Machine shops and assembly halls collect coolant, cutting oil, dust and fine chips on their floors. Cleaners reach the aisles once a shift at best, and a wet floor is a slipping hazard. Factory operators need a driverless floor scrubber-dryer, a mobile cleaning robot that washes and dries the aisles while people work around it.

It runs on level sealed concrete with joints and short slopes, and turns round in dead-end aisles. The floor must be dry enough to walk on behind it, in turns too. It must notice people, and also pits and dock edges. One person fills, empties and rinses it without tools, and can push it aside when it is dead. It charges by hand from the site's 25.6 V, 30 A lithium chargers.

The maker is a small machine builder with metal cutting, forming, welding and machining. Regional suppliers offer castings, forgings, extrusions, printed parts, rubber goods, all common plastics processes, coatings and electronics.

| Need | Target or limit |
|---|---|
| Volume | 150 a year |
| Area cleaned in straight lanes | at least 1,700 m²/h |
| Work on one charge | 5 h at a mean 600 W |
| Recharge | within 8 h |
| Work on one filling | at least 40 min at 0.5 l/min |
| Length, width, height, lids shut, moving parts in any working position | 1,000, 900, 1,200 mm |
| Dead-end aisle in which it turns | 1.4 m wide |
| Mass without water | at most 160 kg |
| Slope | 3% |
| People in its path | stops before contact at full speed; detection to PL d |
| Protection | IP23 |
| Cost to build | at most €8,000 |
| Tooling for the series | at most €50,000 |

## Design

**What the floor and the aisle demand**

At a walking pace of about 1 m/s, 1,700 m²/h needs a path of at least 470 mm. I take 530 mm and 1.05 m/s, which gives 0.53 × 1.05 × 3,600 = 2,000 m²/h. Forty minutes at 0.5 l/min is 20 litres, and the dirty water needs as much room again.

The worst weight comes when someone refills the clean tank without emptying the other: 140 kg of machine and about 55 kg of water, 195 kg in all. If the castors took two thirds of that, each would carry 65 kg, so I buy 75 kg castors. That holds only once their beam rocks: on the welded one, an unloaded drive wheel puts half the weight, about 98 kg, on one castor.

**Stacking it inside a metre**

The battery lies low, the tanks stand above it, and the electrics stand on a panel in front of the tanks. The battery weighs 32 kg and its middle is only 25 mm ahead of the drive axle, so nearly all its weight gives grip.

| Choice | Taken | Alternative | Why it loses |
|---|---|---|---|
| Scrubbing | two 264 mm discs, turning opposite ways | one 530 mm disc | it is 530 mm long fore and aft instead of 264, which pushes the castors forward and lengthens the machine, and its drag tries to turn the machine |
| Steering | two driven wheels, two castors | one steered drive wheel | adds a steering motor and bearing, and puts all the drive on one tyre |
| Suspension | no springs; the castor beam is to rock | sprung drive wheels | costs more, and the floors are level |
| Drying | curved squeegee that swings 20° each way | fixed squeegee | in a turn on the spot the brushes wet a circle of 401 mm radius; fixed blade tips reach 344 mm, swung ones 410 mm |

**Driving on a wet slope**

| Resistance | Force |
|---|---|
| 3% slope, 1,913 N × 0.03 | 57 N |
| Rolling, taken as 2% | 38 N |
| Brushes and squeegee, about 270 N on the floor × 0.5 | 135 N |
| Total | 230 N |

Each 200 W motor with its 30:1 reducer gives 16 N m. On 100 mm wheel radius the pair gives 320 N.

The wheel hub is dished over its bearing housing, so the middle of the tyre (36 mm from the rail) lies between the two 6204 bearings (10 and 38 mm). The axle's stub slides into the reducer's hollow output, so the two 6204 bearings locate the axle. A latching lever frees both brakes for pushing, and its switch opens the stop circuit first.

**Pressing brushes and blades evenly**

The brush deck hangs on parallel links and presses with its own weight, about 19 kg. Each disc then needs roughly 95 N × 0.5 × 0.115 m = 5.5 N m, against 8 N m from its motor. A 500 N screw actuator lifts the deck 50 mm. Its pin runs in slots, so the deck still follows the floor and the bristles' wear.

The squeegee swings about the centre of its own arc, so it follows the tail closely. Two springs stretched 63 mm at 1.05 N/mm pull 66 N each and centre it. Small wheels limit the blades' fold to 3 mm. A second actuator lifts it by a wire rope that hangs slack at work. Hand knobs in open slots let a snagged squeegee pull out.

**Keeping dirty water apart from electrics**

Solution runs from the clean tank through cock, strainer, pump and valve to the deck. A fan draws air from the recovery tank, which sucks up the dirty water. The drain bend and hose are still EPDM, which swells in oil; they must be NBR. The tank's head rises through the top plate to a wide mouth under the right hatch, where the chip tray and float lift out. The top plate is closed over the electrics, and leads pass it there in sealed couplers.

**Stopping for people and edges**

A safety scanner looks out through the nose. From 1.05 m/s, with 0.13 s delay and 1.7 m/s² braking, the machine needs 0.14 + 0.32 = 0.46 m; the scanner's field is 0.70 m. Four sensors watch for drops. The nose cover slides 8 mm against springs and works two switches as a backup. The stop button drops the contactor, closes the brakes and takes the torque off.

**Making 150 a year without large moulds**

Injection tools for covers nearly 800 mm tall would use up the tooling budget, so the covers are vacuum formed and the tanks rotationally moulded.

| Pieces | Material | Process | What it asks of the shape |
|---|---|---|---|
| Covers, cap | ABS, 3 mm | vacuum formed, routed | open shells, large radii |
| Tanks | HDPE, 4.5 and 7 mm | rotationally moulded, routed | even walls, rounded corners |
| Chassis plates | S235, 4 and 5 mm | laser cut, welded, powder coated | tabs and slots that locate |
| Posts and frame tubes | S235 tube | sawn, drilled, welded | square cuts |
| Shelf, top plate, panel | aluminium 5052 | laser cut | flat |
| Deck, squeegee frame | stainless 304 | laser cut, bent or rolled, welded | constant thickness |
| Blades, curtain | NBR, which stands oil | cut from sheet | flat strips that bend to their seat |
| Hubs, housings | aluminium 6061 | turned | round |
| Axles | stainless 303 | turned, milled | round |
| Fill lid, basket, cover blocks | PP, ABS | injection moulded in small tools | straight pull, draft |
| Nozzle, elbows, float cage | PA12 | printed | no tool |

Motors, actuators, castors, battery, fan, pump, sensors and drivers are bought.

**Leads and hoses that must move**

Cables are clipped along the frame and pass the plates in grommets. Slack loops lead to the deck, bumper and rear cover. The cap's three leads unplug at the front of the top plate while the cap is held up.

**Building and servicing it**

The order is welded chassis, bumper and water line, links and squeegee arm, wheels, deck, battery, shelf with fan, tanks, top plate, electrics, covers, cap. Brushes and squeegee go on last, by hand. A plugged port in the left cover reaches the cock and strainer.

**Check against the brief**

| Target | Verdict |
|---|---|
| 150 a year | the processes suit three a week; the hours per machine have to be worked out |
| Filling, emptying, rinsing without tools | drawn so, with hatches, drain hose and lift-out tray and float; to be tried |
| Area | met: 2,000 m²/h in straight lanes |
| 5 h at 600 W | met: 25.6 V × 150 Ah = 3,840 Wh, 6.4 h; the real draw is to be measured |
| Recharge | met: 150 Ah / 30 A = 5 h, plus taper |
| One filling | met: the recovery tank reads full at about 24.5 litres, 49 min |
| Size | met: about 880 × 786 × 1,056 mm, squeegee swung |
| Dead-end aisle | to be tested: the body fits, with a radius of about 605 mm, so 1.21 m; but the scanner's field in turns is 0.20 m and the nose passes the walls at 0.095 m, so turning on the spot in mid-aisle would need a shorter field. In narrow dead ends the route program is to turn it 0.18 m off the middle instead, nose to the wider side: 0.70 + 0.18 − 0.605 = 0.275 m there, and 0.70 − 0.18 − 0.42 = 0.10 m on the other, where the squeegee's swung guard rollers reach 0.42 m |
| Mass | 140 kg estimated; to be weighed |
| Slope | drive force met; grip to be tested |
| Dry floor, turns included | to be tested; the blades reach only 9 mm past the wetted circle, and only if their drag swings them fully against the springs; about 80 N × 0.5 × 0.41 m = 16 N m falls short of the springs' 18 N m there, so softer ones must be worked out |
| People | missed until the castor beam rocks and the drain hose moves: a poor floor can unload a drive wheel and lengthen the stop, and the hose can touch before the bumper. With all four wheels down the distance is enough by calculation; braking needs 0.35 grip if half the weight is on the drive wheels, 0.41 down a 3% slope, to be tested wet; it also shifts weight to the castors, so the centre of mass has to be worked out |
| PL d | missed at the tail: only unrated sensors, ultrasonic and lidar, watch its sweep in turns; rated ones must be added before the machine goes among people. The scanner in the nose is rated so; the whole chain is to be assessed |
| Drops and edges | to be tested |
| Pushing it when dead | to be tested; the freed wheels still turn their reducers |
| IP23 | to be tested |
| Cost and tooling | not costed; formed covers, unsprung wheels and bought drives serve it |

Weak spots I accept, except the first two and the last, which the model that follows still has; the first and last must change before any machine or trial goes among people:

- On an oblique approach the drain hose at the right front corner can touch before the bumper does, and of the safety devices only the scanner guards it. The hose must move to the tail; its route and fall past the battery have to be worked out.
- If the lifted squeegee is forced aside beyond about 8°, a bracket touches the skirt; one of them must be cut back.
- The battery comes out only with covers off.
- The recovery tank reads full before 28 litres of clean water are used up, if nearly all of it is picked up.
- Without springs, a poor floor can unload a drive wheel, and these two do all the braking. The castor beam must rock on a central pivot, so that all four wheels stay down; sideways tipping with full tanks has to be worked out.

design.py (build123d, millimetres) builds the pieces and their assembly, and ends with product, the parts list, where each made piece names the folder of its shop programs. Its other words: bodies: what moves as one, the first standing still; joins: how the copies of a body hold; joints: a tree, each at 0 in the pose drawn; stops: copies that meet at the end of a range; loops: pins that close a linkage; couples: gears, screws, belts and cables; followers: pushed along until they touch; rolls: how it runs on the floor; springs: their two ends; cables: drawn only; order: each copy with the way it comes from, and how far; show: about six seconds of the product at work; along: threaded on before the wire is fixed; carries: the load of its use; yearly: how many are made in a year; spec: the ratings, loads, sizes and flows of such a product; drives: what moves each axis; tools: tool points with their payload; unit: two parts of one bought reducer or screw; tolerances: datums, sizes and fits that matter, by piece. Part 1 of 6:

FILE: design.py
import functools
import math

from build123d import *

# Driverless floor scrubber-dryer: x forward, y left, z up. Outlines list corners as (u, v) or (u, v, radius).

SIDES = (1, -1)  # left, right
ABOVE, BELOW, AHEAD, BEHIND, ACROSS, RIGHTWARD = (0, 0, 1), (0, 0, -1), (1, 0, 0), (-1, 0, 0), (0, 1, 0), (0, -1, 0)

# ---------------------------------------------------------------- skin
SKIRT, SPLIT, ROOF = 95, 884, 1000  # lower edge, joint of shells and cap, flat of the roof
WALL, BOND, SEAM, CAP_PLAY = 3, 0.15, 1, 0.7  # formed wall, glue line, gap between covers, and how far the cap stands out over the shells
# rows: height, tail, nose, half width, fullness of the tail's corners and of the nose's
BODY = [(0, -362, 387, 337, 3.8, 4), (225, -342, 383, 333, 3.8, 4), (280, -340, 382, 332, 3.8, 4), (298, -345, 381.6, 331.6, 3.9, 4),
        (310, -370, 381.4, 331.4, 4.3, 4), (326, -392, 381, 331, 4.7, 4), (360, -399, 380.4, 330.4, 4.8, 4), (600, -383, 375.5, 325.5, 4.5, 4),
        (850, -360, 370.5, 320.5, 4, 4), (895, -348, 369, 319, 3.9, 4), (925, -329, 364, 313, 3.8, 4), (1000, -272, 318, 262, 3.5, 4),
        (1040, -240, 293, 234, 3.4, 4)]
# the inside of the nose cover, which stands off the shells, and leads the drain hose, by more than its stroke
NOSE = [(50, -358, 429, 346, 3.8, 3.2), (200, -358, 431, 344, 3.8, 3.2), (350, -358, 426, 341, 3.8, 3.2), (500, -358, 406, 342, 3.8, 3.2),
        (640, -358, 382, 344, 3.8, 3.2)]
ROOF_BREAK, ROOF_SLOPE, ROOF_BEND, ROOF_EDGE = -98, 11.5, 200, 10  # the roof falls toward the tail from this x
BAND_SIDE = [(-450, 630), (-305, 630, 25), (-258, 700, 90), (-170, 735, 400), (298, 867, 100), (450, 867), (450, 916),
             (260, 916, 900), (-70, 930, 250), (-255, 895, 150), (-450, 895)]
NOSE_SIDE = [(234, 60), (450, 60), (450, 640), (395, 640), (292, 420, 400)]
NOSE_ARCH = [(-360, 40), (360, 40), (360, 330), (300, 462, 120), (190, 558, 250), (0, 606, 330), (-190, 558, 250), (-300, 462, 120), (-360, 330)]
SILL, HEAD, PANE_R, BAR = 934, 987, 9, 22  # the dark panes of the cap, and the bars between them
REAR_BAR_X, FRONT_BAR_X, BAR_RAKE = -92, 165, 6
SIDE_PANES = [[(-258, 903, PANE_R), (REAR_BAR_X - BAR / 2 - BAR_RAKE, SILL, PANE_R), (REAR_BAR_X - BAR / 2 + BAR_RAKE, HEAD, PANE_R), (-222, 961, 30)],
              [(REAR_BAR_X + BAR / 2 - BAR_RAKE, SILL, PANE_R), (FRONT_BAR_X - BAR / 2, SILL, PANE_R), (FRONT_BAR_X - BAR / 2, HEAD, PANE_R),
               (REAR_BAR_X + BAR / 2 + BAR_RAKE, HEAD, PANE_R)],
              [(FRONT_BAR_X + BAR / 2, SILL, PANE_R), (420, SILL), (420, HEAD), (FRONT_BAR_X + BAR / 2, HEAD, PANE_R)]]
FRONT_PANE = [(BAR / 2, SILL, PANE_R), (360, SILL), (360, HEAD), (BAR / 2, HEAD, PANE_R)]  # it runs round the corner into the last side pane
WINDOW_SIDE = [(-272, 880), (420, 880), (420, HEAD + 4), (ROOF_BREAK, HEAD + 4),
               (-272, HEAD + 4 - (ROOF_BREAK + 272) * math.tan(math.radians(ROOF_SLOPE)))]
WINDOW_LOW = 896
BAND_IN, WINDOW_IN = CAP_PLAY + BOND, CAP_PLAY - 2 * WALL - BOND  # their inner faces, from the skin
SEAM_Y, SHELL_LOW = 235, {1: 270, -1: 200}  # the four shells meet at the corners; the front one ends behind the nose cover, the rear one over the squeegee
SCANNER_Z, SCANNER_SLOT = 148, (34, 12)  # window of the safety scanner
SCANNER_X, SCANNER, SCANNER_PLAY, SCANNER_PLUG = 400, (90, 44, 29), 0.7, (39, 8)  # its back, its size, its play in the window, and its socket
DROP_SEAT, DROP_DIP, DROP_ROLL = (800, 30), 45, 9  # the high drop sensors see the wheels' tracks 950 ahead of the castors
DROP_D, DROP_L, DROP_SINK, POD_HOLE, POD_FLANGE, POD_T, POD_L, POD_CROWN = 18, 50, 6, 40, 50, 2, 26, 320
TAIL_NOTCH = [(-165, 150), (165, 150), (165, 335, 30), (-165, 335, 30)]  # for the suction hose's swing and lift, and the brake lever
PORT_SEAT, PORT_D = (325, 103), 125  # in the left shell: a hand reaches the water cock and the strainer
ISOLATOR_AT, ISOLATOR_HOLE = (103, 400), 67  # x and z of the battery isolator, whose knob lies flush in the left shell
RANGERS, RANGER_D = [(690, 10), (600, 90), (560, 155)], 20  # height and angle from the nose, on each side
PANEL_HOLE = 22.3  # IEC 60947-5-1 mounting hole
SERVICE_SEAT = (420, 155)  # key switch on the left, charging socket on the right
CHARGE_HOLE = 24.3
HATCH_X, HATCH_Y, HATCH, HATCH_R, HATCH_GAP = 64, 150, (264, 180), 14, 1.5  # over the tanks
HINGE_X, HINGE_PITCH, LEAF_T, FLUSH_NUT_D = HATCH_X + HATCH[0] / 2, 25, 5, 7.4
LIDAR_X, LIDAR_D, LIDAR_H, LIDAR_PCD, LIDAR_HOLE = 108, 104, 56, 76, 18
LIDAR_TAP, LIDAR_RING, LIDAR_GROOVE = 11, (90, 2), (2.6, 1.6)  # an O-ring under its foot, squeezed by a fifth
STOP_X, STOP_Y = -166, -150
RESET_X = -222  # the reset button, down the slope from the stop button
SCREEN_X, SCREEN, SCREEN_CUT, SCREEN_HOLES = -195, (136, 204), (112, 180), (124, 192)
SCREEN_STUD, SCREEN_RIM, SCREEN_RECESS, SCREEN_GASKET_T = 13, 1.5, 1, 1.5  # its rim lands on the cap when the gasket is squeezed by a third
CONSOLE = [(-72, -200, 60), (72, -200, 20), (72, 108, 8), (-72, 108, 8)]  # backs the screen and both buttons
BLOCK_W, BLOCK_T, BLOCK_H, BLOCK_SCREW, BLOCK_BOSS, BLOCK_CROWN = 32, 3.2, 28, 19, 13, 150  # cover blocks
DRAFT = 1
LOW_BLOCKS, HIGH_BLOCKS, NOSE_BLOCKS, TAIL_BLOCK = (60, 92, 118, 148), (15, 62, 105), (10, 28), 145  # angles from the nose
TAIL_LEAN = 11.5  # of the rear shell, under the top plate

# ---------------------------------------------------------------- chassis
FLOOR_Z, FLOOR_T, PLATE_T, SHEET_T, SHELF_T, POST_CAP_T = 236, 4, 5, 3, 4, 8
FLOOR_TOP = FLOOR_Z + FLOOR_T
FLOOR_PLAN = [(-325, -320, 165), (370, -320, 175), (370, 320, 175), (-325, 320, 165)]
FLOOR_TONGUE = [(300, -232), (358, -232, 14), (376, -150, 60), (376, 150, 60), (358, 232, 14), (300, 232)]
FLOOR_NOTCH = [(-400, -150), (-292, -150, 15), (-292, 150, 15), (-400, 150)]
RAIL_Y, RAIL_TABS, TAB_L, TAB_PLAY = 184, (-160, 60, 260), 30, 0.6
AXLE_X, WHEEL_D, WHEEL_W, RIM_D, TYRE_BAND_D, TYRE_GRIP = -158, 200, 50, 170, 176, 0.1
AXLE_Z = WHEEL_D / 2
CASTOR_X, CASTOR_Y, CASTOR_H, CASTOR_D, CASTOR_W, CASTOR_TRAIL, CASTOR_HOLES = 272, 228, 100, 75, 28, 30, (61.5, 51.5)
CASTOR_T, BEAM_W, BEAM_L = 2.5, 88, 532
EDGE_X, EDGE_Y, EDGE_LOW = 344, 216, 222  # a drop sensor looks straight down on each castor's track, just outside its swing
BEAM_TOP = CASTOR_H + PLATE_T
RAIL_SIDE = [(-282, FLOOR_Z), (-282, 148, 25), (AXLE_X - 48, 44, 40), (AXLE_X + 52, 44, 40), (-72, 145, 25), (205, 145, 15),
             (CASTOR_X - BEAM_W / 2, BEAM_TOP), (CASTOR_X + BEAM_W / 2, BEAM_TOP), (335, 150, 20), (335, FLOOR_Z)]
TUBE, TUBE_WALL, TUBE_R, WELD_GAP = 25, 2, 2.5, 0.2
CROSS_TUBE_H = 15  # the battery slides in under these with 11 to spare
POST_X, POST_Y = (-215, 225), 265
MID_X = sum(POST_X) / 2
SHELF_Z, TOP_Z = 487, 873  # undersides
SHELF_TOP, TOP = SHELF_Z + SHELF_T, TOP_Z + SHEET_T
SHELF_SCREWS = (-120, 120)  # along the side tubes, from their middle
SHELF_TAIL = -380
TOP_PLAN = [(-340, -309, 170), (358, -309, 170), (358, 309, 170), (-340, 309, 170)]
TOP_WINDOW = [(-300, -195, 20), (-175, -195, 20), (-175, 120, 20), (-325, 120, 10), (-325, -110, 20)]
ROOF_SEAL_T = 1  # a rubber sheet, bonded to both, seals the cap to the roof plate; the screws through it are set in sealant
ROOF_PLATE_Z = ROOF - WALL - ROOF_SEAL_T - SHEET_T
ROOF_PLAN = [(-76, -248, 10), (262, -248, 90), (262, 248, 90), (-76, 248, 10)]
ROOF_POSTS, ROOF_POST_D, ROOF_POST_TAP = [(-55, 0), (240, 100), (240, -100)], 16, 16
GROMMET_HOLE, HOSE_HOLE, HOSE_GROMMET = 50, 80, (-312, -22)
FLOOR_GROMMETS, SHELF_GROMMETS = [(280, 110), (280, -110)], [(-280, 190)]
COUPLER_X, COUPLER_Y = 295, {"stop": 10, "screen": -25, "camera": -60, "lidar": -95}  # sealed sockets in the top plate, which is shut over the electrics
COUPLER_D, COUPLER_UP, COUPLER_DOWN = 16, 18, 18
PANEL_X, PANEL_LOW, PANEL_HIGH, PANEL_SCREWS = POST_X[1] + TUBE / 2, 290, 855, (320, 575, 830)
PANEL_GROMMETS = [(-220, 422)]
BATTERY_X, BATTERY, TRAY_T, STRAP_W, STRAP_X, STRAP_Y = -133, (308, 408, 212), 2, 30, 60, 222
FOAM_T = 5  # closed-cell sponge
STRAP_H = BATTERY[2] + 0.7 * FOAM_T  # squeezes its pad
BEND_R = 1.25  # inside radius, in thicknesses
EDGE_BREAK, STRIP_EDGE_R = 0.3, 0.4  # on the large plates that a hand meets; the squeegee's walls and straps and the curtain band are of round-edged strip

# ---------------------------------------------------------------- bumper: the nose cover slides back against two springs and opens the stop circuit
BUMPER_STROKE, BUMPER_BACK, BUMPER_LOW, BUMPER_AXIS_Z, BUMPER_FLANGE_Y = 8, 320, 190, 204, 140
GUIDE_X, GUIDE_Y, GUIDE_L, GUIDE_PITCH = 340, 120, 60, 25
GUIDE, GUIDE_H, CARRIAGE, CARRIAGE_X, CARRIAGE_HOLES, CARRIAGE_TAP = (12, 8), 13, (45.4, 27, 10), 346, 20, 3.5  # miniature profile rail, size 12
BUMPER_Z = FLOOR_Z - GUIDE_H - SHEET_T
BUMPER_SIDE = [(BUMPER_BACK, BUMPER_FLANGE_Y), (350, BUMPER_FLANGE_Y, 10), (374, 181, 6), (404, 181, 6), (424, 64, 100)]
BUMPER_SPRING, BUMPER_SPRING_Y, BUMPER_SPRING_L = (1.2, 13, 10, 42), 50, 30  # wire, outside, coils, free length: 26 N at rest and 44 N at the stop
BUMPER_BRACKET_X, BUMPER_BRACKET_Y = BUMPER_BACK - BUMPER_SPRING_L - PLATE_T, 62
SWITCH_Y, SWITCH_D, SWITCH_L, SWITCH_TRAVEL, SWITCH_IDLE, PLUNGER_D, PLUNGER_L = 26, 12, 45, 9, 1, 6, 10
PLUNGER_X = BUMPER_BACK - SWITCH_IDLE  # of the plungers' tips; they have 2 of their travel left when the bumper meets its stop

# ---------------------------------------------------------------- wheel drive, measured outward from the rail's outer face
HOUSING_PILOT, HOUSING_PCD, REDUCER_PILOT = 62, 78, 50
HOUSING_FLANGE, HOUSING_END = 8, 54
BEARING_BORE, BEARING_D, BEARING_W, BEARINGS = 20, 47, 14, (3, 31)  # 6204
SHOULDER = BEARINGS[1] + BEARING_W
SEAL_BORE, SEAL_D, SEAL_W = 25, 40, 7
BORE_GROOVE, SHAFT_GROOVE = (49.5, 1.85), (19, 1.3)  # DIN 472 and DIN 471
HUB_FROM, HUB_TO, TYRE_FROM = 56, 86, 11
STUB_D, STUB_END, FIT = 18, -32, 0.02
KEY, KEY_L, KEY_SINK, KEY_RISE, AXLE_KEYS = 6, 20, 3.5, 2.8, (-18, 71)  # DIN 6885
HOUSING_OUTSIDE = [(HOUSING_PILOT / 2 - 0.5, -4.5), (HOUSING_PILOT / 2, -4), (HOUSING_PILOT / 2, 0), (48, 0), (48, HOUSING_FLANGE), (29, HOUSING_FLANGE),
                   (29, HOUSING_END - 1), (28, HOUSING_END)]
HOUSING_INSIDE = [(REDUCER_PILOT / 2 + 0.5, -4.5), (REDUCER_PILOT / 2, -4), (REDUCER_PILOT / 2, -2.5), (BEARING_D / 2 + 0.5, -2.5), ((BEARING_D - FIT) / 2, -2),
                  ((BEARING_D - FIT) / 2, SHOULDER), (SEAL_D / 2, SHOULDER), (SEAL_D / 2, HOUSING_END - 0.5), (SEAL_D / 2 + 0.5, HOUSING_END)]
AXLE_STUB_D = STUB_D - 0.04  # slides, greased and keyed, into the reducer's hollow output, so that no force goes through the reducer's bearings
AXLE_OUTSIDE = [(AXLE_STUB_D / 2 - 1, STUB_END), (AXLE_STUB_D / 2, STUB_END + 1), (AXLE_STUB_D / 2, -2), (BEARING_BORE / 2, -1), (BEARING_BORE / 2, SHOULDER),
                (SEAL_BORE / 2, SHOULDER), (SEAL_BORE / 2, HUB_FROM - 1), (SEAL_BORE / 2 - 0.5, HUB_FROM), ((BEARING_BORE - FIT) / 2, HUB_FROM),
                ((BEARING_BORE - FIT) / 2, HUB_TO - 1.5), ((BEARING_BORE - FIT) / 2 - 0.5, HUB_TO - 1)]
AXLE_TAP, END_WASHER_T, WASHER_T = 20, 3, 1.6
SPACER_OUTSIDE, SPACER_INSIDE = [(12.5, 0), (12.5, BEARINGS[1] - BEARINGS[0] - BEARING_W)], [(10.1, 0), (10.1, BEARINGS[1] - BEARINGS[0] - BEARING_W)]
WHEEL_OUTSIDE = [(RIM_D / 2 - 1, TYRE_FROM), ((RIM_D + TYRE_GRIP) / 2, TYRE_FROM + 2), ((RIM_D + TYRE_GRIP) / 2, TYRE_FROM + WHEEL_W), (RIM_D / 2 + 3.5, TYRE_FROM + WHEEL_W),
                 (RIM_D / 2 + 4, TYRE_FROM + WHEEL_W + 0.5), (RIM_D / 2 + 4, HUB_FROM + 8.5), (RIM_D / 2 + 3.5, HUB_FROM + 9),
                 (32, HUB_FROM + 9), (21, HUB_FROM + 20), (21, HUB_TO - 1), (20, HUB_TO)]
WHEEL_INSIDE = [(RIM_D / 2 - 5, TYRE_FROM), (RIM_D / 2 - 6, TYRE_FROM + 1), (RIM_D / 2 - 6, HUB_FROM - 4), (RIM_D / 2 - 10, HUB_FROM), (BEARING_BORE / 2 + 0.5, HUB_FROM),
                (BEARING_BORE / 2, HUB_FROM + 0.5), (BEARING_BORE / 2, HUB_TO)]
REDUCER_END, MOTOR_END, BRAKE_END, ENCODER_END = -70, -135, -164, -182
DRIVE_RATIO = 30
RELEASE_AT, RELEASE, RELEASE_PITCH, RELEASE_PIVOT, RELEASE_L, RELEASE_TURN = (-260, 215), (44, 28, 26), 24, -8, 90, 45  # the lever that frees both brakes
RELEASE_SWITCH = (RELEASE[0] / 2 + 14, -8, 14)  # the end of its switch, which opens the stop circuit before the brakes let go

# ---------------------------------------------------------------- brush deck
BRUSH_X, BRUSH_Y, BRUSH_D, BRUSH_TOP, BRISTLE = 76, 133, 264, 40, 26
DECK_Z, DECK_R, DECK_LIFT, STRIP_T = 75, 138, 50, 4  # strips that are tapped M4 are STRIP_T thick
DECK_TOP = DECK_Z + PLATE_T  # the deck presses with its own weight
CURTAIN_T, CURTAIN_LOW, DECK_BAND_T, DECK_SCREW_Z, DECK_RIM_H, DECK_BAND_H = 2, 6, 1, 60, 30, 20
DECK_SCREW_Y, DECK_SCREW_TURN = 70, 55
GEARBOX_HOLES, GEARBOX_PILOT, BRUSH_MOTOR_H = 82, 50, 200
BRUSH_HUB_LOW, BRUSH_HUB_TOP, BRUSH_FLANGE, BRUSH_PILOT, BRUSH_PCD, BRUSH_KEY_Z = 32, 70, 12, 60, 90, 52
BRUSH_HUB_OUTSIDE = [(BRUSH_PILOT / 2 - 2, BRUSH_HUB_LOW), (BRUSH_PILOT / 2 - 0.25, BRUSH_HUB_LOW + 3), (BRUSH_PILOT / 2 - 0.25, BRUSH_TOP), (60, BRUSH_TOP),
                     (60, BRUSH_TOP + BRUSH_FLANGE), (20, BRUSH_TOP + BRUSH_FLANGE), (20, BRUSH_HUB_TOP - 1), (19, BRUSH_HUB_TOP)]
BRUSH_HUB_INSIDE = [(STUB_D / 2, BRUSH_HUB_LOW), (STUB_D / 2, BRUSH_HUB_TOP - 0.5), (STUB_D / 2 + 0.5, BRUSH_HUB_TOP)]
STUD_HOLE, MAGNET_D, MAGNET_H = 11, 12, 3  # the heads of three screws turn the brush; a press of 25 N on its rim, through the curtain, drops it
BARB_X, BARB_Y, ORIFICE = 146, 95, 1.2  # the orifices share the solution: 0.45 m of head at the least flow, against a crest of 0.33 m
LINK, LINK_W, LINK_T, PIVOT_X, PIVOT_Z = 150, 26, 8, 300, (138, 190)
LINK_DROP = DECK_LIFT / 2
LINK_TURN = math.degrees(math.asin(LINK_DROP / LINK))
DECK_PIVOT_X = PIVOT_X - LINK * math.cos(math.radians(LINK_TURN))
PIVOT_Y, PIVOT_L, PIVOT_PLAY, BUSH_FLANGE = 162, 12, 0.2, 1  # the bosses' face, and the room for the bushes
BOSS_OUTSIDE = [(10, 0), (11, 1), (11, RAIL_Y - PIVOT_Y)]
LINK_TUBE_AT, LINK_TUBE_D = 45, 20
LINK_BUSH_L = 10  # floats on its shoulder screw, which takes up the scatter of the weldments
UPRIGHT_Y, LINK_Y = PIVOT_Y - PIVOT_L - PIVOT_PLAY, PIVOT_Y - BUSH_FLANGE - (PIVOT_L + PIVOT_PLAY - LINK_BUSH_L) / 2  # outer faces
LIFT_X, LIFT_PIN_Z, LIFT_FLOAT = 135, 128, 35
ACTUATOR_STROKE, ACTUATOR_EYE, ACTUATOR_PIN, ACTUATOR_MOTOR = 75, 20, 8, 38
ACTUATOR_IN = ACTUATOR_STROKE + 105  # pin to pin
ACTUATOR_OUT = ACTUATOR_IN + DECK_LIFT
FORK, BRACKET_W, BRACKET_FOOT, BRACKET_HOLES = 48, 50, 32, (30, 21)  # between the cheeks; holes along and out from the cheek
BRACKET_H = LIFT_PIN_Z + ACTUATOR_OUT - FLOOR_TOP
PIN_L, PIN_SPACER, PIN_SHIM = 60, 13, 2  # shims take up the scatter of the forks
PIN_GRIP = FORK + 2 * SHEET_T + PIN_SHIM
PIN_OUTSIDE = [(3.5, -PIN_L), (3.97, 0.5 - PIN_L), (3.97, 0), (6, 0), (6, 2.5), (5.5, 3)]
PIN_GROOVE = (6, 0.75)  # DIN 6799

# ---------------------------------------------------------------- squeegee
SWING_X, SWING, SQUEEGEE_LIFT = 35, 20, 40
CHANNEL, BLADE_T, BLADE_STRAP_T, SQUEEGEE_ARC, SQUEEGEE_Z, WALL_LOW = (398.5, 420), 3, 1.5, 52, 40, 16  # radii about the swing axis
SQUEEGEE_R, SQUEEGEE_TOP = sum(CHANNEL) / 2, SQUEEGEE_Z + STRIP_T
BLADE_SCREWS, BLADE_SCREW_Z, BLADE_STRAP_H = [-49 + 14 * k for k in range(8)], 29, 18
BLADE_NOTCHES, BLADE_NOTCH, PLUG_T = [-45.5 + 7 * k for k in range(14)], (4, 8), 8
KNOB_TURN, ROLLER_TURN, ROLLER_D, ROLLER_H = 9, SQUEEGEE_ARC + 3, 38, 15.6
SUPPORT_X, SUPPORT_Y, SUPPORT_SET, BLADE_FOLD = -420, 200, 6, 3  # the support wheels land when the blades have folded so far, to 35 degrees
SUPPORT_Z = ROLLER_D / 2 + BLADE_FOLD
SUPPORT_H = 10
NOZZLE_SLOT, NOZZLE_HOLES, NOZZLE_LEAN, NOZZLE_L = (18, 30), 56, 8, 72
ROLLER_OUTSIDE, ROLLER_INSIDE = [(ROLLER_D / 2 - 2, 0), (ROLLER_D / 2, 2), (ROLLER_D / 2, ROLLER_H - 2), (ROLLER_D / 2 - 2, ROLLER_H)], [(4.1, 0), (4.1, ROLLER_H)]
SWIVEL_H, SWIVEL_W, SWIVEL_TAIL, SWIVEL_NOSE, ARM_BACK, SWIVEL_TAP = 37.6, 46, 34, 16, 20, 15
SWIVEL_SHOULDER, SWIVEL_WASHER_T = 40, 2
SWIVEL_PLAN = [(x, side * SWIVEL_W / 2, 4) for x, side in ((SWIVEL_NOSE, 1), (-SWIVEL_TAIL, 1), (-SWIVEL_TAIL, -1), (SWIVEL_NOSE, -1))]
ARM_X, ARM_Z = SWING_X - ARM_BACK, FLOOR_Z - SWIVEL_WASHER_T - SWIVEL_SHOULDER / 2
ARM_T, ARM_LOW, ARM_DROP_X, SLOT_MOUTH_R = 4, 176, -286, 2
ARM_EAR_Y = SWIVEL_W / 2 + (PIVOT_L + PIVOT_PLAY + LINK_BUSH_L) / 2 - BUSH_FLANGE  # the arm has the links' bushes, with 1.1 of room at each end for the scatter of its bends
SWING_STOP, SWING_BUFFER = (-254, 166), (50, 10, 28, 10)  # on the rails, where the arm's leg meets them; size, thread, stud, tapped depth
WEB_H, WEB_END = 28, -80
HOOK_X, HOOK_Y, HOOK_HOLE, HOOK_EDGE, SPRING_EYE, EYE_R, EYE_WIRE, EYE_RISE = -235, 33, 6, 8, (-20, 158), 14, 8, 18  # on the arm, and on the rails
TRAIL_SPRING = (2.8, 28, 32, 138)  # wire, outside, coils, free length: the pair presses the blades down, and keeps them behind the brushes in a turn
ROPE_X, ROPE_Y = -318, 62
ARM_TURN = math.degrees(SQUEEGEE_LIFT / (SQUEEGEE_R - ARM_BACK))
ROPE_PULL = round(math.radians(ARM_TURN) * (ARM_X - ROPE_X))

# ---------------------------------------------------------------- water but for the drain hose
TANK_X, TANK_Y, TANK, TANK_WALL, TANK_R, TANK_EDGE = 18, 131, (380, 228, 372), 4.5, 35, 14
FLUTE_X, FLUTE_R, FLUTE_DEPTH, FLUTE_BLEND = 65, 30, 20, 20
SUMP_X, SUMP_D, SUMP_H, SUMP_HOLE = 120, 90, 22, 36
TANK_TOP = SHELF_TOP + TANK[2]
NECK_PIPE, NECK_D, NECK_BORE, NECK_H, NECK_PCD, LEDGE_BORE, LEDGE_Z, FLANGE_T = 125, 156, 132, 64, 172, 116, 6, 5
NECK_FLANGE, NECK_LOW, LID_D, LID_SKIRT, BASKET_H, BASKET_T = 184, -30, 148, 14, 90, 2.2
WELL_D, WELL_WALL, WELL_Z = 160, 4, 52  # a stock pipe joins the fill collar to the roof, so that what is spilt stays out of the body
WELL_BORE, WELL_L = WELL_D - 2 * WELL_WALL, ROOF_PLATE_Z - 0.7 * FOAM_T - TOP - WELL_Z
FILL_AT, SEAL_GAP, SEAL_SQUEEZE = (20, HATCH_Y), 5, 1  # the fill collar slides in a rubber seal, which takes up the tank's scatter in height
RECOVERY_W, RECOVERY_R, RECOVERY_EDGE, STEP_X, STEP_R, HEAD_TOP = 240, 12, 10, -84, 8, 975
RECOVERY_WALL = 7
RECOVERY_Y, TANK_FRONT = (TANK[1] - RECOVERY_W) / 2 - TANK_Y, TANK_X + TANK[0] / 2
RAMP_X, RAMP_FALL, FLUTE_END = SUMP_X - 64, 4, 58  # the flutes end this far from floor and top
RIB_X, RIB_L, RIB_PITCH = -72, 160, 90  # two wedges on the shelf carry the ramp
TRIM, TRIM_GAP, TRIM_SQUEEZE, TRIM_ALONG, PORT_NOTCH = (40, 8, 1.5), 4, 0.5, 170, (72, 120)  # edge trims steady the head in the top plate: length, lip, wall
MOUTH_AT, MOUTH, MOUTH_R = (62, -HATCH_Y), (220, 136), 16
WIDE_LID, WIDE_LID_R, WIDE_LID_T, WIDE_LID_PLAY, LID_GASKET_W, LID_GRIP = (240, 166), 14, 5, 2, 8, (100, 9)
TANK_SEAL_W, TANK_SEAL_H = 14, 25  # a sponge strip round the lid, squeezed to 18, keeps what is spilt out of the body
STRAINER_X, STRAINER, STRAINER_T, STRAINER_WALLS, STRAINER_HOOK = 108, (96, 133, 124), 1, (32, 98), 6.5  # the debris tray; its rear and front walls
STRAINER_SLOT, STRAINER_PITCH = (34, 3), 8
INLET_Y, INLET_OUT, INLET_L = -103, 30, 170  # the inlet pipe ends over the tray's rear wall
FLOAT_X, FLOAT_Y, FLOAT_Z, FLOAT_BALL, FLOAT_MOUTH = -20, -170, 896, 45, 30
PLUG_RING, PLUG_RING_AT, PLUG_GROOVE, PLUG_IN = (32, 3), 12, 37, 30  # the air elbow plugs on to its spigot, and lifts out with the float
AIR_PIPE, AIR_PIPE_LOW, CAGE_RING, CAGE_RING_Z, CAGE_GROOVE = 56, -32, (51, 3), -26, 4  # an O-ring, squeezed by an eighth, holds the float's cage
CAGE_D, CAGE_WALL, CAGE_LOW, CAGE_TOP, CAGE_SEAT, CAGE_PLAY, DEMISTER_T = 72, 3, -122, -21, 24, 0.15, 5  # the air passes round the ball, and doesn't lift it
FLOAT_LOW = CAGE_LOW + CAGE_WALL + math.sqrt(FLOAT_BALL ** 2 - CAGE_SEAT ** 2) / 2
FLOAT_RISE = AIR_PIPE_LOW - math.sqrt(FLOAT_BALL ** 2 - FLOAT_MOUTH ** 2) / 2 - FLOAT_LOW
HOSE_BORE, HOSE_D, PORT_Z = 32, 38, 905
SUCTION_X, SUCTION_Y, SUCTION_TURN = -314, -20, -30
FAN_X, FAN_Y, FAN_PCD, FAN_H, FAN_MOUNT = -275, -155, 152, 150, (20, 6, 18, 8)
EXHAUST_Z, EXHAUST_TURN, EXHAUST_R, EXHAUST_LOW, EXHAUST_HOLE = 90, -78, 106, 204, 40  # the wet air is piped out under the floor plate
EXHAUST_TOP = SHELF_TOP + FAN_MOUNT[0] + EXHAUST_Z
SPIGOT_FLANGE = [(25, -4), (25, 0), (SUMP_HOLE / 2, 0), (SUMP_HOLE / 2, TANK_WALL - 0.5), (SUMP_HOLE / 2 - 0.5, TANK_WALL)]
DRAIN_SPIGOT_OUTSIDE, DRAIN_SPIGOT_INSIDE = [(15, -28), (HOSE_BORE / 2, -25), (HOSE_BORE / 2, -4), *SPIGOT_FLANGE], [(12.5, -28), (12.5, TANK_WALL)]
AIR_SPIGOT_OUTSIDE = [*DRAIN_SPIGOT_OUTSIDE, (HOSE_BORE / 2, TANK_WALL), (HOSE_BORE / 2, PLUG_IN - 3), (15, PLUG_IN)]
AIR_SPIGOT_INSIDE = [DRAIN_SPIGOT_INSIDE[0], (DRAIN_SPIGOT_INSIDE[0][0], PLUG_IN)]
OUTLET_OUTSIDE, OUTLET_INSIDE = [(3.8, -24), (4.5, -21), (4.5, -4), *SPIGOT_FLANGE], [(2.5, -24), (2.5, TANK_WALL)]
DRAIN_Z, DRAIN_HOLE, DRAIN_BEND_R, DRAIN_OUT, DRAIN_DIP = 410, 33, 28, 24, 10
DRAIN_JOINT_Y = -220  # a driver reaches this clamp from the tail, beside the battery
DRAIN_ROUTE = [(421, -57.5), (461, -52), (518, -45.5), (595, -39), (670, -31.5), (745, -23)]  # height and angle from the nose
CLIP_SEAT, CUFF_D, CUFF_LOW, CUFF_TOP, CUFF_OUT, CLIP_T, CLIP_MOUTH = (838, -18), 42, 818, 888, 28, 4.5, 37
LINE_Y, LINE_Z, LINE_UNITS = 282, 28, {"Water cock": (-140, 30), "Strainer": (-64, 24), "Pump": (36, 70), "Water valve": (136, 24)}  # x, pitch of the screws

# ---------------------------------------------------------------- electrics
# units on the panel: y, z, width, height, depth, and their sockets as (along the edge, 1 on top or -1 below); FACE_SOCKETS look forward
UNITS = {"Traction driver": (0, 400, 150, 84, 40, {"left": (60, -1), "right": (-60, -1), "left brake": (36, -1), "right brake": (-36, -1), "left encoder": (12, -1),
                                                   "right encoder": (-12, -1), "supply": (0, 1), "bus": (66, 1), "link": (-44, 1), "brakes": (22, 1),
                                                   "torque off": (-22, 1), "speed": (44, 1)}),
         "Brush driver": (165, 400, 110, 84, 36, {"left": (30, -1), "right": (0, -1), "supply": (-25, 1), "bus": (35, 1), "link": (-45, 1)}),
         "Fan driver": (-150, 400, 80, 84, 36, {"fan": (0, -1), "supply": (-10, 1), "bus": (25, 1)}),
         "Main fuse": (-220, 590, 44, 84, 34, {"battery": (0, -1), "out": (-10, 1), "converter": (12, 1)}),
         "Contactor": (-135, 590, 64, 60, 66, {"in": (-15, 1), "out": (15, 1), "coil": (0, -1), "mirror": (20, -1)}),
         "Distribution block": (0, 590, 130, 44, 36, {"in": (-45, 1), "converter": (15, 1), "board": (45, 1), "minus": (-22, -1), "fan": (-45, -1),
                                                       "traction": (0, -1), "brush": (45, -1)}),
         "Safety relay": (190, 580, 90, 44, 60, {"stop": (30, 1), "supply": (0, 1), "board": (-30, 1), "coil": (-36, -1), "mirror": (-18, -1),
                                                  "brakes": (0, -1), "torque off": (18, -1), "bumper": (36, -1)}),
         "Converter": (-215, 765, 70, 84, 30, {"in": (-22, -1), "minus": (0, -1), "relay": (22, -1), "computer": (20, 1), "board": (0, 1), "key": (-20, 1)}),
         "Computer": (-80, 735, 150, 100, 54, {"supply": (-60, 1), "lidar": (-25, 1), "camera": (0, 1), "screen": (25, 1), "bus": (55, -1), "relay": (30, -1)})}
FACE_SOCKETS = {"Safety relay": {"speed": (-36, 10), "computer": (-18, 10), "right drop": (0, 10), "left drop": (18, 10),
                                 "release": (-18, -10), "scanner": (0, -10), "right edge": (18, -10), "left edge": (36, -10)}}
ISOLATOR, ISOLATOR_CUP, ISOLATOR_HOLES, ISOLATOR_STUDS, ISOLATOR_STUD_L = (76, 76, 24), (64, 46), 60, (30, 44), 24  # its body, and the cup round its knob
ISOLATOR_PLATE, ISOLATOR_WINDOW, ISOLATOR_NECK = 84, (52, 64), (-31, 9)  # hangs from the left side tube, beside the shelf's screw
SOCKET, SOCKET_OUT, SOCKET_Z, UNIT_INSET, UNIT_FOOT = 16, 10, 18, 9, 4
BOARD_Y, BOARD_Z, BOARD, BOARD_T, BOARD_HOLES, STANDOFF_H = 140, 745, (150, 100), 1.6, (140, 90), 10
PLUGS = {"supply": (-55, -42), "computer": (-35, -42), "drivers": (-15, -42), "deck": (20, -42), "squeegee": (45, -42), "pump": (65, -20), "valve": (65, 0), "stop": (65, 20),
         "clean": (-55, 42), "dirty": (-35, 42), "logic": (-15, 42), "rangers": (55, 42)}  # on the board
# the 'full' sensor faces the recovery tank beside its corner, where the suction doesn't draw the wall away
LEVEL_SENSORS, LEVEL_D, LEVEL_L, LEVEL_GAP = [(90, 520), (-36, 812)], 18, 50, 3  # M18 x 1, screwed in to set the gap to the tank; 'full' is 27 under the float's shut-off
CAMERA_X, CAMERA_Y, CAMERA_Z, CAMERA_PITCH, CAMERA_FOOT = 290, 70, 960, 45, 20
CLEAR = {3: 3.4, 4: 4.5, 5: 5.5, 6: 6.6, 8: 9, 10: 10.5}  # clearance holes
PITCH = {3: 0.5, 4: 0.7, 5: 0.8, 6: 1, 8: 1.25, 10: 1.5}

UP, DOWN = (Align.CENTER, Align.CENTER, Align.MIN), (Align.CENTER, Align.CENTER, Align.MAX)


# ================================================================ helpers
def polar(r, turn, x=0.0, y=0.0):
    return x + r * math.cos(math.radians(turn)), y + r * math.sin(math.radians(turn))


def circle_of(pcd, count, start=0.0, x=0.0, y=0.0):
    return [polar(pcd / 2, start + 360 * k / count, x, y) for k in range(count)]


def grid_of(dx, dy, x=0.0, y=0.0):
    return list(dict.fromkeys((x + i * dx / 2, y + j * dy / 2) for i in SIDES for j in SIDES))


def facing(origin, z_dir, x_dir=None):
    return Plane(origin, x_dir=x_dir, z_dir=z_dir).location


def outline(corners):
    """A closed sketch through corners (u, v) or (u, v, radius)."""
    area = sum(a[0] * b[1] - a[1] * b[0] for a, b in zip(corners, corners[1:] + corners[:1]))
    with BuildSketch(mode=Mode.PRIVATE) as sketch:
        Polygon(*[c[:2] for c in (corners if area > 0 else corners[::-1])], align=None)
        for u, v, radius in (c for c in corners if len(c) == 3):
            fillet(sketch.vertices().sort_by_distance((u, v, 0))[0], radius)
    return sketch.sketch


def section(outside, inside=None):
    """Half the section of a round piece, from its outer and inner profiles (r, z), both with z rising."""
    inside = inside or [(0, outside[0][1]), (0, outside[-1][1])]
    return Plane.XZ * outline(list(outside) + list(inside)[::-1])


def folded(path, t):
    """The section of a strip with square bends: one face follows the path, the other lies t to its left."""
    ways = [(Vector(b) - Vector(a)).normalized() for a, b in zip(path, path[1:])]
    lefts = [Vector(-w.Y, w.X) * t for w in ways]
    near, far = [path[0]], [tuple(Vector(path[0]) + lefts[0])[:2]]
    for k, corner in enumerate(path[1:-1]):
        to_left = ways[k].cross(ways[k + 1]).Z > 0
        near.append((*corner, BEND_R * t + t * to_left))
        far.append((*tuple(Vector(corner) + lefts[k] + lefts[k + 1])[:2], BEND_R * t + t * (not to_left)))
    return outline(near + [path[-1], tuple(Vector(path[-1]) + lefts[-1])[:2]] + far[::-1])


def arc_band(r0, r1, half):
    """Part of a ring about the origin, half degrees to each side of -x."""
    with BuildSketch(mode=Mode.PRIVATE) as sketch:
        with BuildLine():
            for r in (r0, r1):
                ThreePointArc(polar(r, 180 - half), (-r, 0), polar(r, 180 + half))
            for turn in (180 - half, 180 + half):
                Line(polar(r0, turn), polar(r1, turn))
        make_face()
    return sketch.sketch


def deck_band(r, t):
    """A strip round the two brushes, with its seam in front."""
    with BuildSketch(mode=Mode.PRIVATE) as sketch:
        SlotCenterToCenter(2 * BRUSH_Y, 2 * (r + t), rotation=90)
        SlotCenterToCenter(2 * BRUSH_Y, 2 * r, rotation=90, mode=Mode.SUBTRACT)
        with Locations((r, 0)):
            Rectangle(20, SEAM, mode=Mode.SUBTRACT)
    return sketch.sketch


def pierce(d, spots):
    """Round holes in the sketch in hand."""
    with Locations(*spots):
        Circle(d / 2, mode=Mode.SUBTRACT)


def bore(d, depth, places):
    """Holes in the part in hand, down from each place."""
    with Locations(*places):
        Cylinder(d / 2, depth, align=DOWN, mode=Mode.SUBTRACT)


def barrel(d, low, high, mode=Mode.ADD, at=(0, 0)):
    with Locations((*at, low)):
        Cylinder(d / 2, high - low, align=UP, mode=mode)


def cuboid(size, middle, mode=Mode.ADD):
    with Locations(middle):
        Box(*size, mode=mode)


def stub(d, length, origin, way, hole=0.0):
    """A round stub from a point along a direction."""
    with Locations(facing(origin, way)):
        Cylinder(d / 2, length, align=UP)
        if hole:
            Cylinder(hole / 2, length, align=UP, mode=Mode.SUBTRACT)


def shaft_keyway(d, z):
    with BuildSketch(Plane((d / 2 - KEY_SINK, 0, z), x_dir=(0, 0, 1), z_dir=(1, 0, 0)), mode=Mode.PRIVATE) as slot:
        SlotOverall(KEY_L, KEY)
    return slot.sketch


def hub_keyway(d, low, high):
    cuboid((d / 2 + KEY_RISE, KEY, high - low), ((d / 2 + KEY_RISE) / 2, 0, (low + high) / 2), Mode.SUBTRACT)


# ---------------------------------------------------------------- the skin, from which all covers are cut
def row_at(rows, station):
    """The row at a station (0 is the first row, 1 the second), on curves that never overshoot the given rows."""
    steps = [math.dist(a[:4], b[:4]) for a, b in zip(rows, rows[1:])]
    rates = [[(v - u) / h for u, v in zip(a, b)] for a, b, h in zip(rows, rows[1:], steps)]
    slopes = [rates[0], *([2 * p * q / (p + q) if p * q > 0 else 0 for p, q in zip(a, b)] for a, b in zip(rates, rates[1:])), rates[-1]]
    k = min(int(station), len(steps) - 1)
    t, h = station - k, steps[k]
    return [(1 + 2 * t) * (1 - t) ** 2 * a + t * (1 - t) ** 2 * h * p + t * t * (3 - 2 * t) * b + t * t * (t - 1) * h * q
            for a, b, p, q in zip(rows[k], rows[k + 1], slopes[k], slopes[k + 1])]


def rim(row, turn):
    """The point of a row's outline at an angle from the nose."""
    z, tail, nose, half, tail_fullness, nose_fullness = row
    c, s = polar(1, turn)
    n = nose_fullness if c > 0 else tail_fullness
    r = (abs(c) ** n + abs(s) ** n) ** (-1 / n)
    return Vector((nose if c > 0 else -tail) * r * c, half * r * s, z)


def outward(row, above, turn):
    along = (rim(row, turn + 0.01) - rim(row, turn - 0.01)).normalized()
    return along.cross((rim(above, turn) - rim(row, turn)).normalized()).normalized()


def seat(z, turn, out=0.0, rows=BODY):
    """The plane that touches the skin at a height and an angle from the nose, set off it by out; its x is level."""
    low, high = 0, len(rows) - 1
    for _ in range(30):
        middle = (low + high) / 2
        low, high = (middle, high) if row_at(rows, middle)[0] < z else (low, middle)
    normal = outward(row_at(rows, low), row_at(rows, low + 1e-4), turn)
    return Plane(rim(row_at(rows, low), turn) + normal * out, x_dir=Vector(0, 0, 1).cross(normal), z_dir=normal)


@functools.cache
def skin(low, high, out=0.0, nose=False):
    """The body, or the nose, as a solid between two heights, grown by out."""
    rows = NOSE if nose else BODY
    counts = [max(3, round(math.dist(a[:4], b[:4]) / 45)) for a, b in zip(rows, rows[1:])]
    stations = [k + i / count for k, count in enumerate(counts) for i in range(count)] + [len(counts)]
    stations = [s for s in stations if low <= row_at(rows, s)[0] <= high]
    rings = []
    for s in stations:
        row, above = row_at(rows, s), row_at(rows, s + 1e-4)
        points = [rim(row, turn) + outward(row, above, turn) * out for turn in (180 + 7.5 * k for k in range(48))]
        if s in (stations[0], stations[-1]):
            points = [Vector(p.X, p.Y, row[0]) for p in points]
        rings.append(Wire([Edge.make_spline(points, periodic=True, parameters=list(range(49)))]))
    return Solid.make_loft(rings)


def between(outer, inner):
    """The wall between two solids, open at the ends that they share."""
    faces, others = list(outer.faces()), list(inner.faces())
    for end in outer.faces().filter_by(GeomType.PLANE):
        for other in inner.faces().filter_by(GeomType.PLANE):
            if abs(end.normal_at().dot(end.center() - other.center())) < 0.01 and end.normal_at().dot(other.normal_at()) > 0.999:
                faces = [f for f in faces if f != end] + [Face(end.outer_wire(), [other.outer_wire()])]
                others = [f for f in others if f != other]
    return Solid(Shell(faces + others)).fix()


def roof_z(x):
    return ROOF - max(ROOF_BREAK - x, 0) * math.tan(math.radians(ROOF_SLOPE))


def on_slope(x, y):
    return Location((x, y, roof_z(x)), (0, -ROOF_SLOPE, 0))


@functools.cache
def cap_body(under):
    """All that lies a depth under the cap's outer face."""
    slope = math.radians(ROOF_SLOPE)
    side = [(-450, 800), (450, 800), (450, ROOF - under), (ROOF_BREAK + under * math.tan(slope / 2), ROOF - under, ROOF_BEND - under),
            (-450, roof_z(-450) - under / math.cos(slope))]
    with BuildPart() as body:
        add(skin(840, 1040, CAP_PLAY - under))
        extrude(Plane.XZ * outline(side), 500, both=True, mode=Mode.INTERSECT)
        wall = body.faces().filter_by(GeomType.BSPLINE).sort_by(SortBy.AREA)[-1]
        fillet([e for e in wall.edges() if e.bounding_box().min.Z > SILL], ROOF_EDGE - under)
    return body.part.solid()


SHELLS = {"Left shell": (0, 1, 0), "Right shell": (0, -1, 0), "Front shell": (1, 0, 0), "Rear shell": (-1, 0, 0)}  # the way that each faces


def shell_at(place):
    """The name of the shell that a place on the body belongs to."""
    x, y, _ = place.position
    return list(SHELLS)[y < 0 if abs(y) > SEAM_Y else 2 + (x < 0)]


def block_place(z, turn, rows=BODY, lean=DRAFT):
    """A cover block stands on z, with its screw at the origin and its face (+x) against the cover."""
    inside = -WALL if rows is BODY else 0
    touch = seat(z + BLOCK_H / 2, turn, inside, rows)
    way = Vector(touch.z_dir.X, touch.z_dir.Y, 0).normalized()
    wall = [seat(z + BLOCK_H * k / 2, turn + aside, inside, rows).origin - touch.origin for k in range(3) for aside in (-2.4, -1.2, 0, 1.2, 2.4)]
    room = min(p.dot(way) + p.Z * math.tan(math.radians(lean)) + p.dot(touch.x_dir) ** 2 / (2 * BLOCK_CROWN) for p in wall)
    line = BOND * (1.5 if abs(turn) > 135 else 0.5)  # the rear shell curves most, and gets more glue
    middle = touch.origin + way * (room - line - BLOCK_SCREW)
    return facing((round(middle.X, 2), round(middle.Y, 2), z), (0, 0, 1), way)


def spots(places):
    return [(p.position.X, p.position.Y) for p in places]


LOW_BLOCK_PLACES = [block_place(FLOOR_TOP, side * turn) for side in SIDES for turn in LOW_BLOCKS]
HIGH_BLOCK_PLACES = [block_place(TOP_Z - BLOCK_H, side * turn) for side in SIDES for turn in HIGH_BLOCKS]
NOSE_BLOCK_PLACES = [block_place(BUMPER_Z - BLOCK_H, side * turn, NOSE) for side in SIDES for turn in NOSE_BLOCKS]
TAIL_BLOCK_PLACES = [block_place(TOP_Z - BLOCK_H, side * TAIL_BLOCK, lean=TAIL_LEAN) for side in SIDES]
HANGING_BLOCKS = HIGH_BLOCK_PLACES + TAIL_BLOCK_PLACES
FRONT_BLOCK_PLACE = block_place(SHELL_LOW[1], 0)  # on a spacer
STANDING_BLOCKS = LOW_BLOCK_PLACES + [FRONT_BLOCK_PLACE]
PORT_PLACE = seat(*PORT_SEAT).location
POD_PLACES = [seat(DROP_SEAT[0], side * DROP_SEAT[1], BOND).location * Rot(0, 0, -side * DROP_ROLL) for side in SIDES]
POD_AXIS = Location((0, 0, -WALL / 2), (DROP_DIP, 0, 0))
DRAIN_SEAT = seat(DRAIN_Z, -math.degrees(math.atan2(BODY[5][2], SUMP_X)))
DRAIN_Y = round(DRAIN_SEAT.origin.Y, 1)
DRAIN_WAY = Vector(math.cos(math.radians(DRAIN_DIP)), 0, -math.sin(math.radians(DRAIN_DIP)))
CUFF_AT = seat(*CLIP_SEAT, CUFF_OUT).origin

# hole patterns that two pieces share
CASTOR_BOLTS = [p for side in SIDES for p in grid_of(*CASTOR_HOLES, CASTOR_X, side * CASTOR_Y)]
BRACKET_SPREAD = FORK + 2 * BRACKET_HOLES[1]
DECK_BRACKET_BOLTS = grid_of(BRACKET_HOLES[0], BRACKET_SPREAD, LIFT_X)
ROPE_BRACKET_BOLTS = grid_of(BRACKET_SPREAD, BRACKET_HOLES[0], ROPE_X, ROPE_Y)
STRAP_SCREWS = grid_of(2 * STRAP_X, 2 * STRAP_Y, BATTERY_X)
LINE_SCREWS = [p for x, pitch in LINE_UNITS.values() for p in grid_of(pitch, 0, x, LINE_Y)]
GUIDE_SCREWS = [(GUIDE_X + k * GUIDE_PITCH, side * GUIDE_Y) for side in SIDES for k in (-1, 0, 1)]
CARRIAGE_SCREWS = [p for side in SIDES for p in grid_of(CARRIAGE_HOLES, CARRIAGE_HOLES, CARRIAGE_X, side * GUIDE_Y)]
BUMPER_PINS, BUMPER_SWITCHES = (grid_of(2 * y, 0, 0, BUMPER_AXIS_Z) for y in (BUMPER_SPRING_Y, SWITCH_Y))
RELEASE_SCREWS = grid_of(RELEASE_PITCH, 0, *RELEASE_AT)
EXHAUST_AT = polar(EXHAUST_R, EXHAUST_TURN, FAN_X, FAN_Y)
SHELF_BOLTS = [(MID_X + along, side * POST_Y) for along in SHELF_SCREWS for side in SIDES]
PANEL_BOLTS = [(side * POST_Y, z) for side in SIDES for z in PANEL_SCREWS]
POSTS = [(x, side * POST_Y) for x in POST_X for side in SIDES]
FAN_FEET = circle_of(FAN_PCD, 3, 60, FAN_X, FAN_Y)
HATCHES = grid_of(0, 2 * HATCH_Y, HATCH_X)
NECK_SCREWS = circle_of(NECK_PCD, 4, 45)
COLLAR_SCREWS = circle_of(NECK_PCD, 4, 45, *FILL_AT)
TANK_RIBS = grid_of(0, RIB_PITCH, RIB_X, RECOVERY_Y)
COUPLERS = [(COUPLER_X, y) for y in COUPLER_Y.values()]
EDGE_SENSORS = grid_of(0, 2 * EDGE_Y, EDGE_X)
ISOLATOR_SCREWS = grid_of(ISOLATOR_HOLES, ISOLATOR_HOLES)
SCANNER_SCREWS = grid_of(0, CAMERA_PITCH, SCANNER_X - CAMERA_FOOT)

CAMERA_SCREWS = grid_of(0, CAMERA_PITCH, CAMERA_X - CAMERA_FOOT, CAMERA_Y)
LIDAR_SCREWS = circle_of(LIDAR_PCD, 3, 0, LIDAR_X)
FIXED_LEAF_SCREWS = [p for side in SIDES for p in grid_of(0, HINGE_PITCH, HINGE_X + HINGE_PITCH / 2, side * HATCH_Y)]
MOVING_LEAF_SCREWS = [(x - HINGE_PITCH, y) for x, y in FIXED_LEAF_SCREWS]
HATCH_NUTS = grid_of(0, HINGE_PITCH, HATCH[0] / 2 - HINGE_PITCH / 2)
GEARBOX_SCREWS = [p for side in SIDES for p in grid_of(GEARBOX_HOLES, GEARBOX_HOLES, 0, side * BRUSH_Y)]
KNOBS = [polar(SQUEEGEE_R, 180 - side * KNOB_TURN) for side in SIDES]
ROLLERS = [polar(SQUEEGEE_R, 180 - side * ROLLER_TURN) for side in SIDES]
NOZZLE_SCREWS = grid_of(0, NOZZLE_HOLES, -SQUEEGEE_R)
BOARD_SCREWS = grid_of(*BOARD_HOLES) + grid_of(0, BOARD_HOLES[1])


def unit_holes(name):
    """Large units have four screws, small ones two."""
    corners = grid_of(UNITS[name][2] - 2 * UNIT_INSET, UNITS[name][3] - 2 * UNIT_INSET)
    return corners if UNITS[name][2] >= 150 else corners[::3]


UNIT_SCREWS = [(UNITS[name][0] + u, UNITS[name][1] + v) for name in UNITS for u, v in unit_holes(name)]


def deck_screws(r):
    """Places round the deck's rim at a radius, z outward."""
    straight = [facing((end * r, side * DECK_SCREW_Y, DECK_SCREW_Z), (end, 0, 0)) for end in SIDES for side in SIDES]
    turns = [(side, side * 90 + k * DECK_SCREW_TURN) for side in SIDES for k in (-1, 0, 1)]
    return straight + [facing((*polar(r, turn, 0, side * BRUSH_Y), DECK_SCREW_Z), (*polar(1, turn), 0)) for side, turn in turns]


def blade_screws(r, way=1):
    """Places along the squeegee at a radius; z points rearward (1) or forward (-1)."""
    return [facing((*polar(r, 180 + turn), BLADE_SCREW_Z), (*polar(way, 180 + turn), 0)) for turn in BLADE_SCREWS]


def shell_holes(name):
    """Place and diameter of each hole in a shell, from 5 outside it."""
    holes = [(seat(z, side * turn, 5).location, RANGER_D) for side in SIDES for z, turn in RANGERS]
    holes += [(seat(SERVICE_SEAT[0], side * SERVICE_SEAT[1], 5).location, d) for side, d in zip(SIDES, (PANEL_HOLE, CHARGE_HOLE))]
    holes.append((facing((SUMP_X, DRAIN_Y - 5, DRAIN_Z), (0, -1, 0)), DRAIN_HOLE))
    holes += [(place * Pos(0, 0, 5), POD_HOLE) for place in POD_PLACES]
    return [(place, d) for place, d in holes if shell_at(place) == name]


def cap_holes():
    """Place and diameter of each round hole in the cap's roof."""
    flat = [(ROOF_POSTS, CLEAR[6]), (LIDAR_SCREWS + FIXED_LEAF_SCREWS, CLEAR[4]), ([(LIDAR_X, 0)], LIDAR_HOLE)]
    return ([(Pos(x, y, ROOF), d) for group, d in flat for x, y in group] + [(on_slope(x, STOP_Y), PANEL_HOLE) for x in (STOP_X, RESET_X)]
            + [(on_slope(SCREEN_X, 0) * Pos(u, v), CLEAR[4]) for u, v in grid_of(*SCREEN_HOLES)])


def rounded_box(size, radius, x=0.0, y=0.0):
    return [(x + i * size[0] / 2, y + j * size[1] / 2, radius) for i, j in ((-1, -1), (1, -1), (1, 1), (-1, 1))]


HATCH_OPENINGS = [rounded_box(HATCH, HATCH_R, x, y) for x, y in HATCHES]
LID_OPENING, LID_OPENING_R = [v + 2 * WIDE_LID_PLAY for v in WIDE_LID], WIDE_LID_R + WIDE_LID_PLAY
HEAD_WINDOW, HEAD_X = (TANK_FRONT - STEP_X + 2 * TRIM_GAP, RECOVERY_W + 2 * TRIM_GAP), (TANK_FRONT + STEP_X) / 2
SCREEN_OPENING = rounded_box(SCREEN_CUT, PANE_R)


# ================================================================ covers
def shell(name):
    end, side, _ = SHELLS[name]
    low = SHELL_LOW[end] if end else SKIRT
    with BuildPart() as panel:
        add(between(skin(0, 926), skin(0, 926, -WALL)))
        if end:
            cuboid((500, 2 * SEAM_Y - SEAM, SPLIT - low), (end * 250, 0, (SPLIT + low) / 2), Mode.INTERSECT)
        else:
            cuboid((1000, 200, SPLIT - low), (0, side * (SEAM_Y + SEAM / 2 + 100), (SPLIT + low) / 2), Mode.INTERSECT)
        for place, d in shell_holes(name):
            bore(d, 14, [place])
        if side > 0:
            bore(PORT_D, 20, [facing(PORT_PLACE.position + Vector(ACROSS) * 5, ACROSS)])
            bore(ISOLATOR_HOLE, 40, [facing((ISOLATOR_AT[0], BODY[0][3], ISOLATOR_AT[1]), ACROSS)])
        if end < 0:
            extrude(Plane.YZ * outline(TAIL_NOTCH), 500, dir=BEHIND, mode=Mode.SUBTRACT)
    return panel.part


def make_left_shell():
    return shell("Left shell")


def make_right_shell():
    return shell("Right shell")


def make_front_shell():
    return shell("Front shell")


def make_rear_shell():
    return shell("Rear shell")


def make_band():
    with BuildPart() as band:
        add(between(skin(560, 975, BAND_IN + WALL), skin(560, 975, BAND_IN)))
        extrude(Plane.XZ * outline(BAND_SIDE), 500, both=True, mode=Mode.INTERSECT)
    return band.part


def make_nose_cover():
    with BuildPart() as cover:
        add(between(skin(0, 700, WALL, True), skin(0, 700, 0, True)))
        extrude(Plane.XZ * outline(NOSE_SIDE), 500, both=True, mode=Mode.INTERSECT)
        extrude(Plane.YZ * outline(NOSE_ARCH), 500, mode=Mode.INTERSECT)
        split(bisect_by=Plane.XY.offset(SKIRT))
        with BuildSketch(Plane.YZ):
            with Locations((0, SCANNER_Z)):
                SlotOverall(*SCANNER_SLOT)
        extrude(amount=500, mode=Mode.SUBTRACT)
    return cover.part
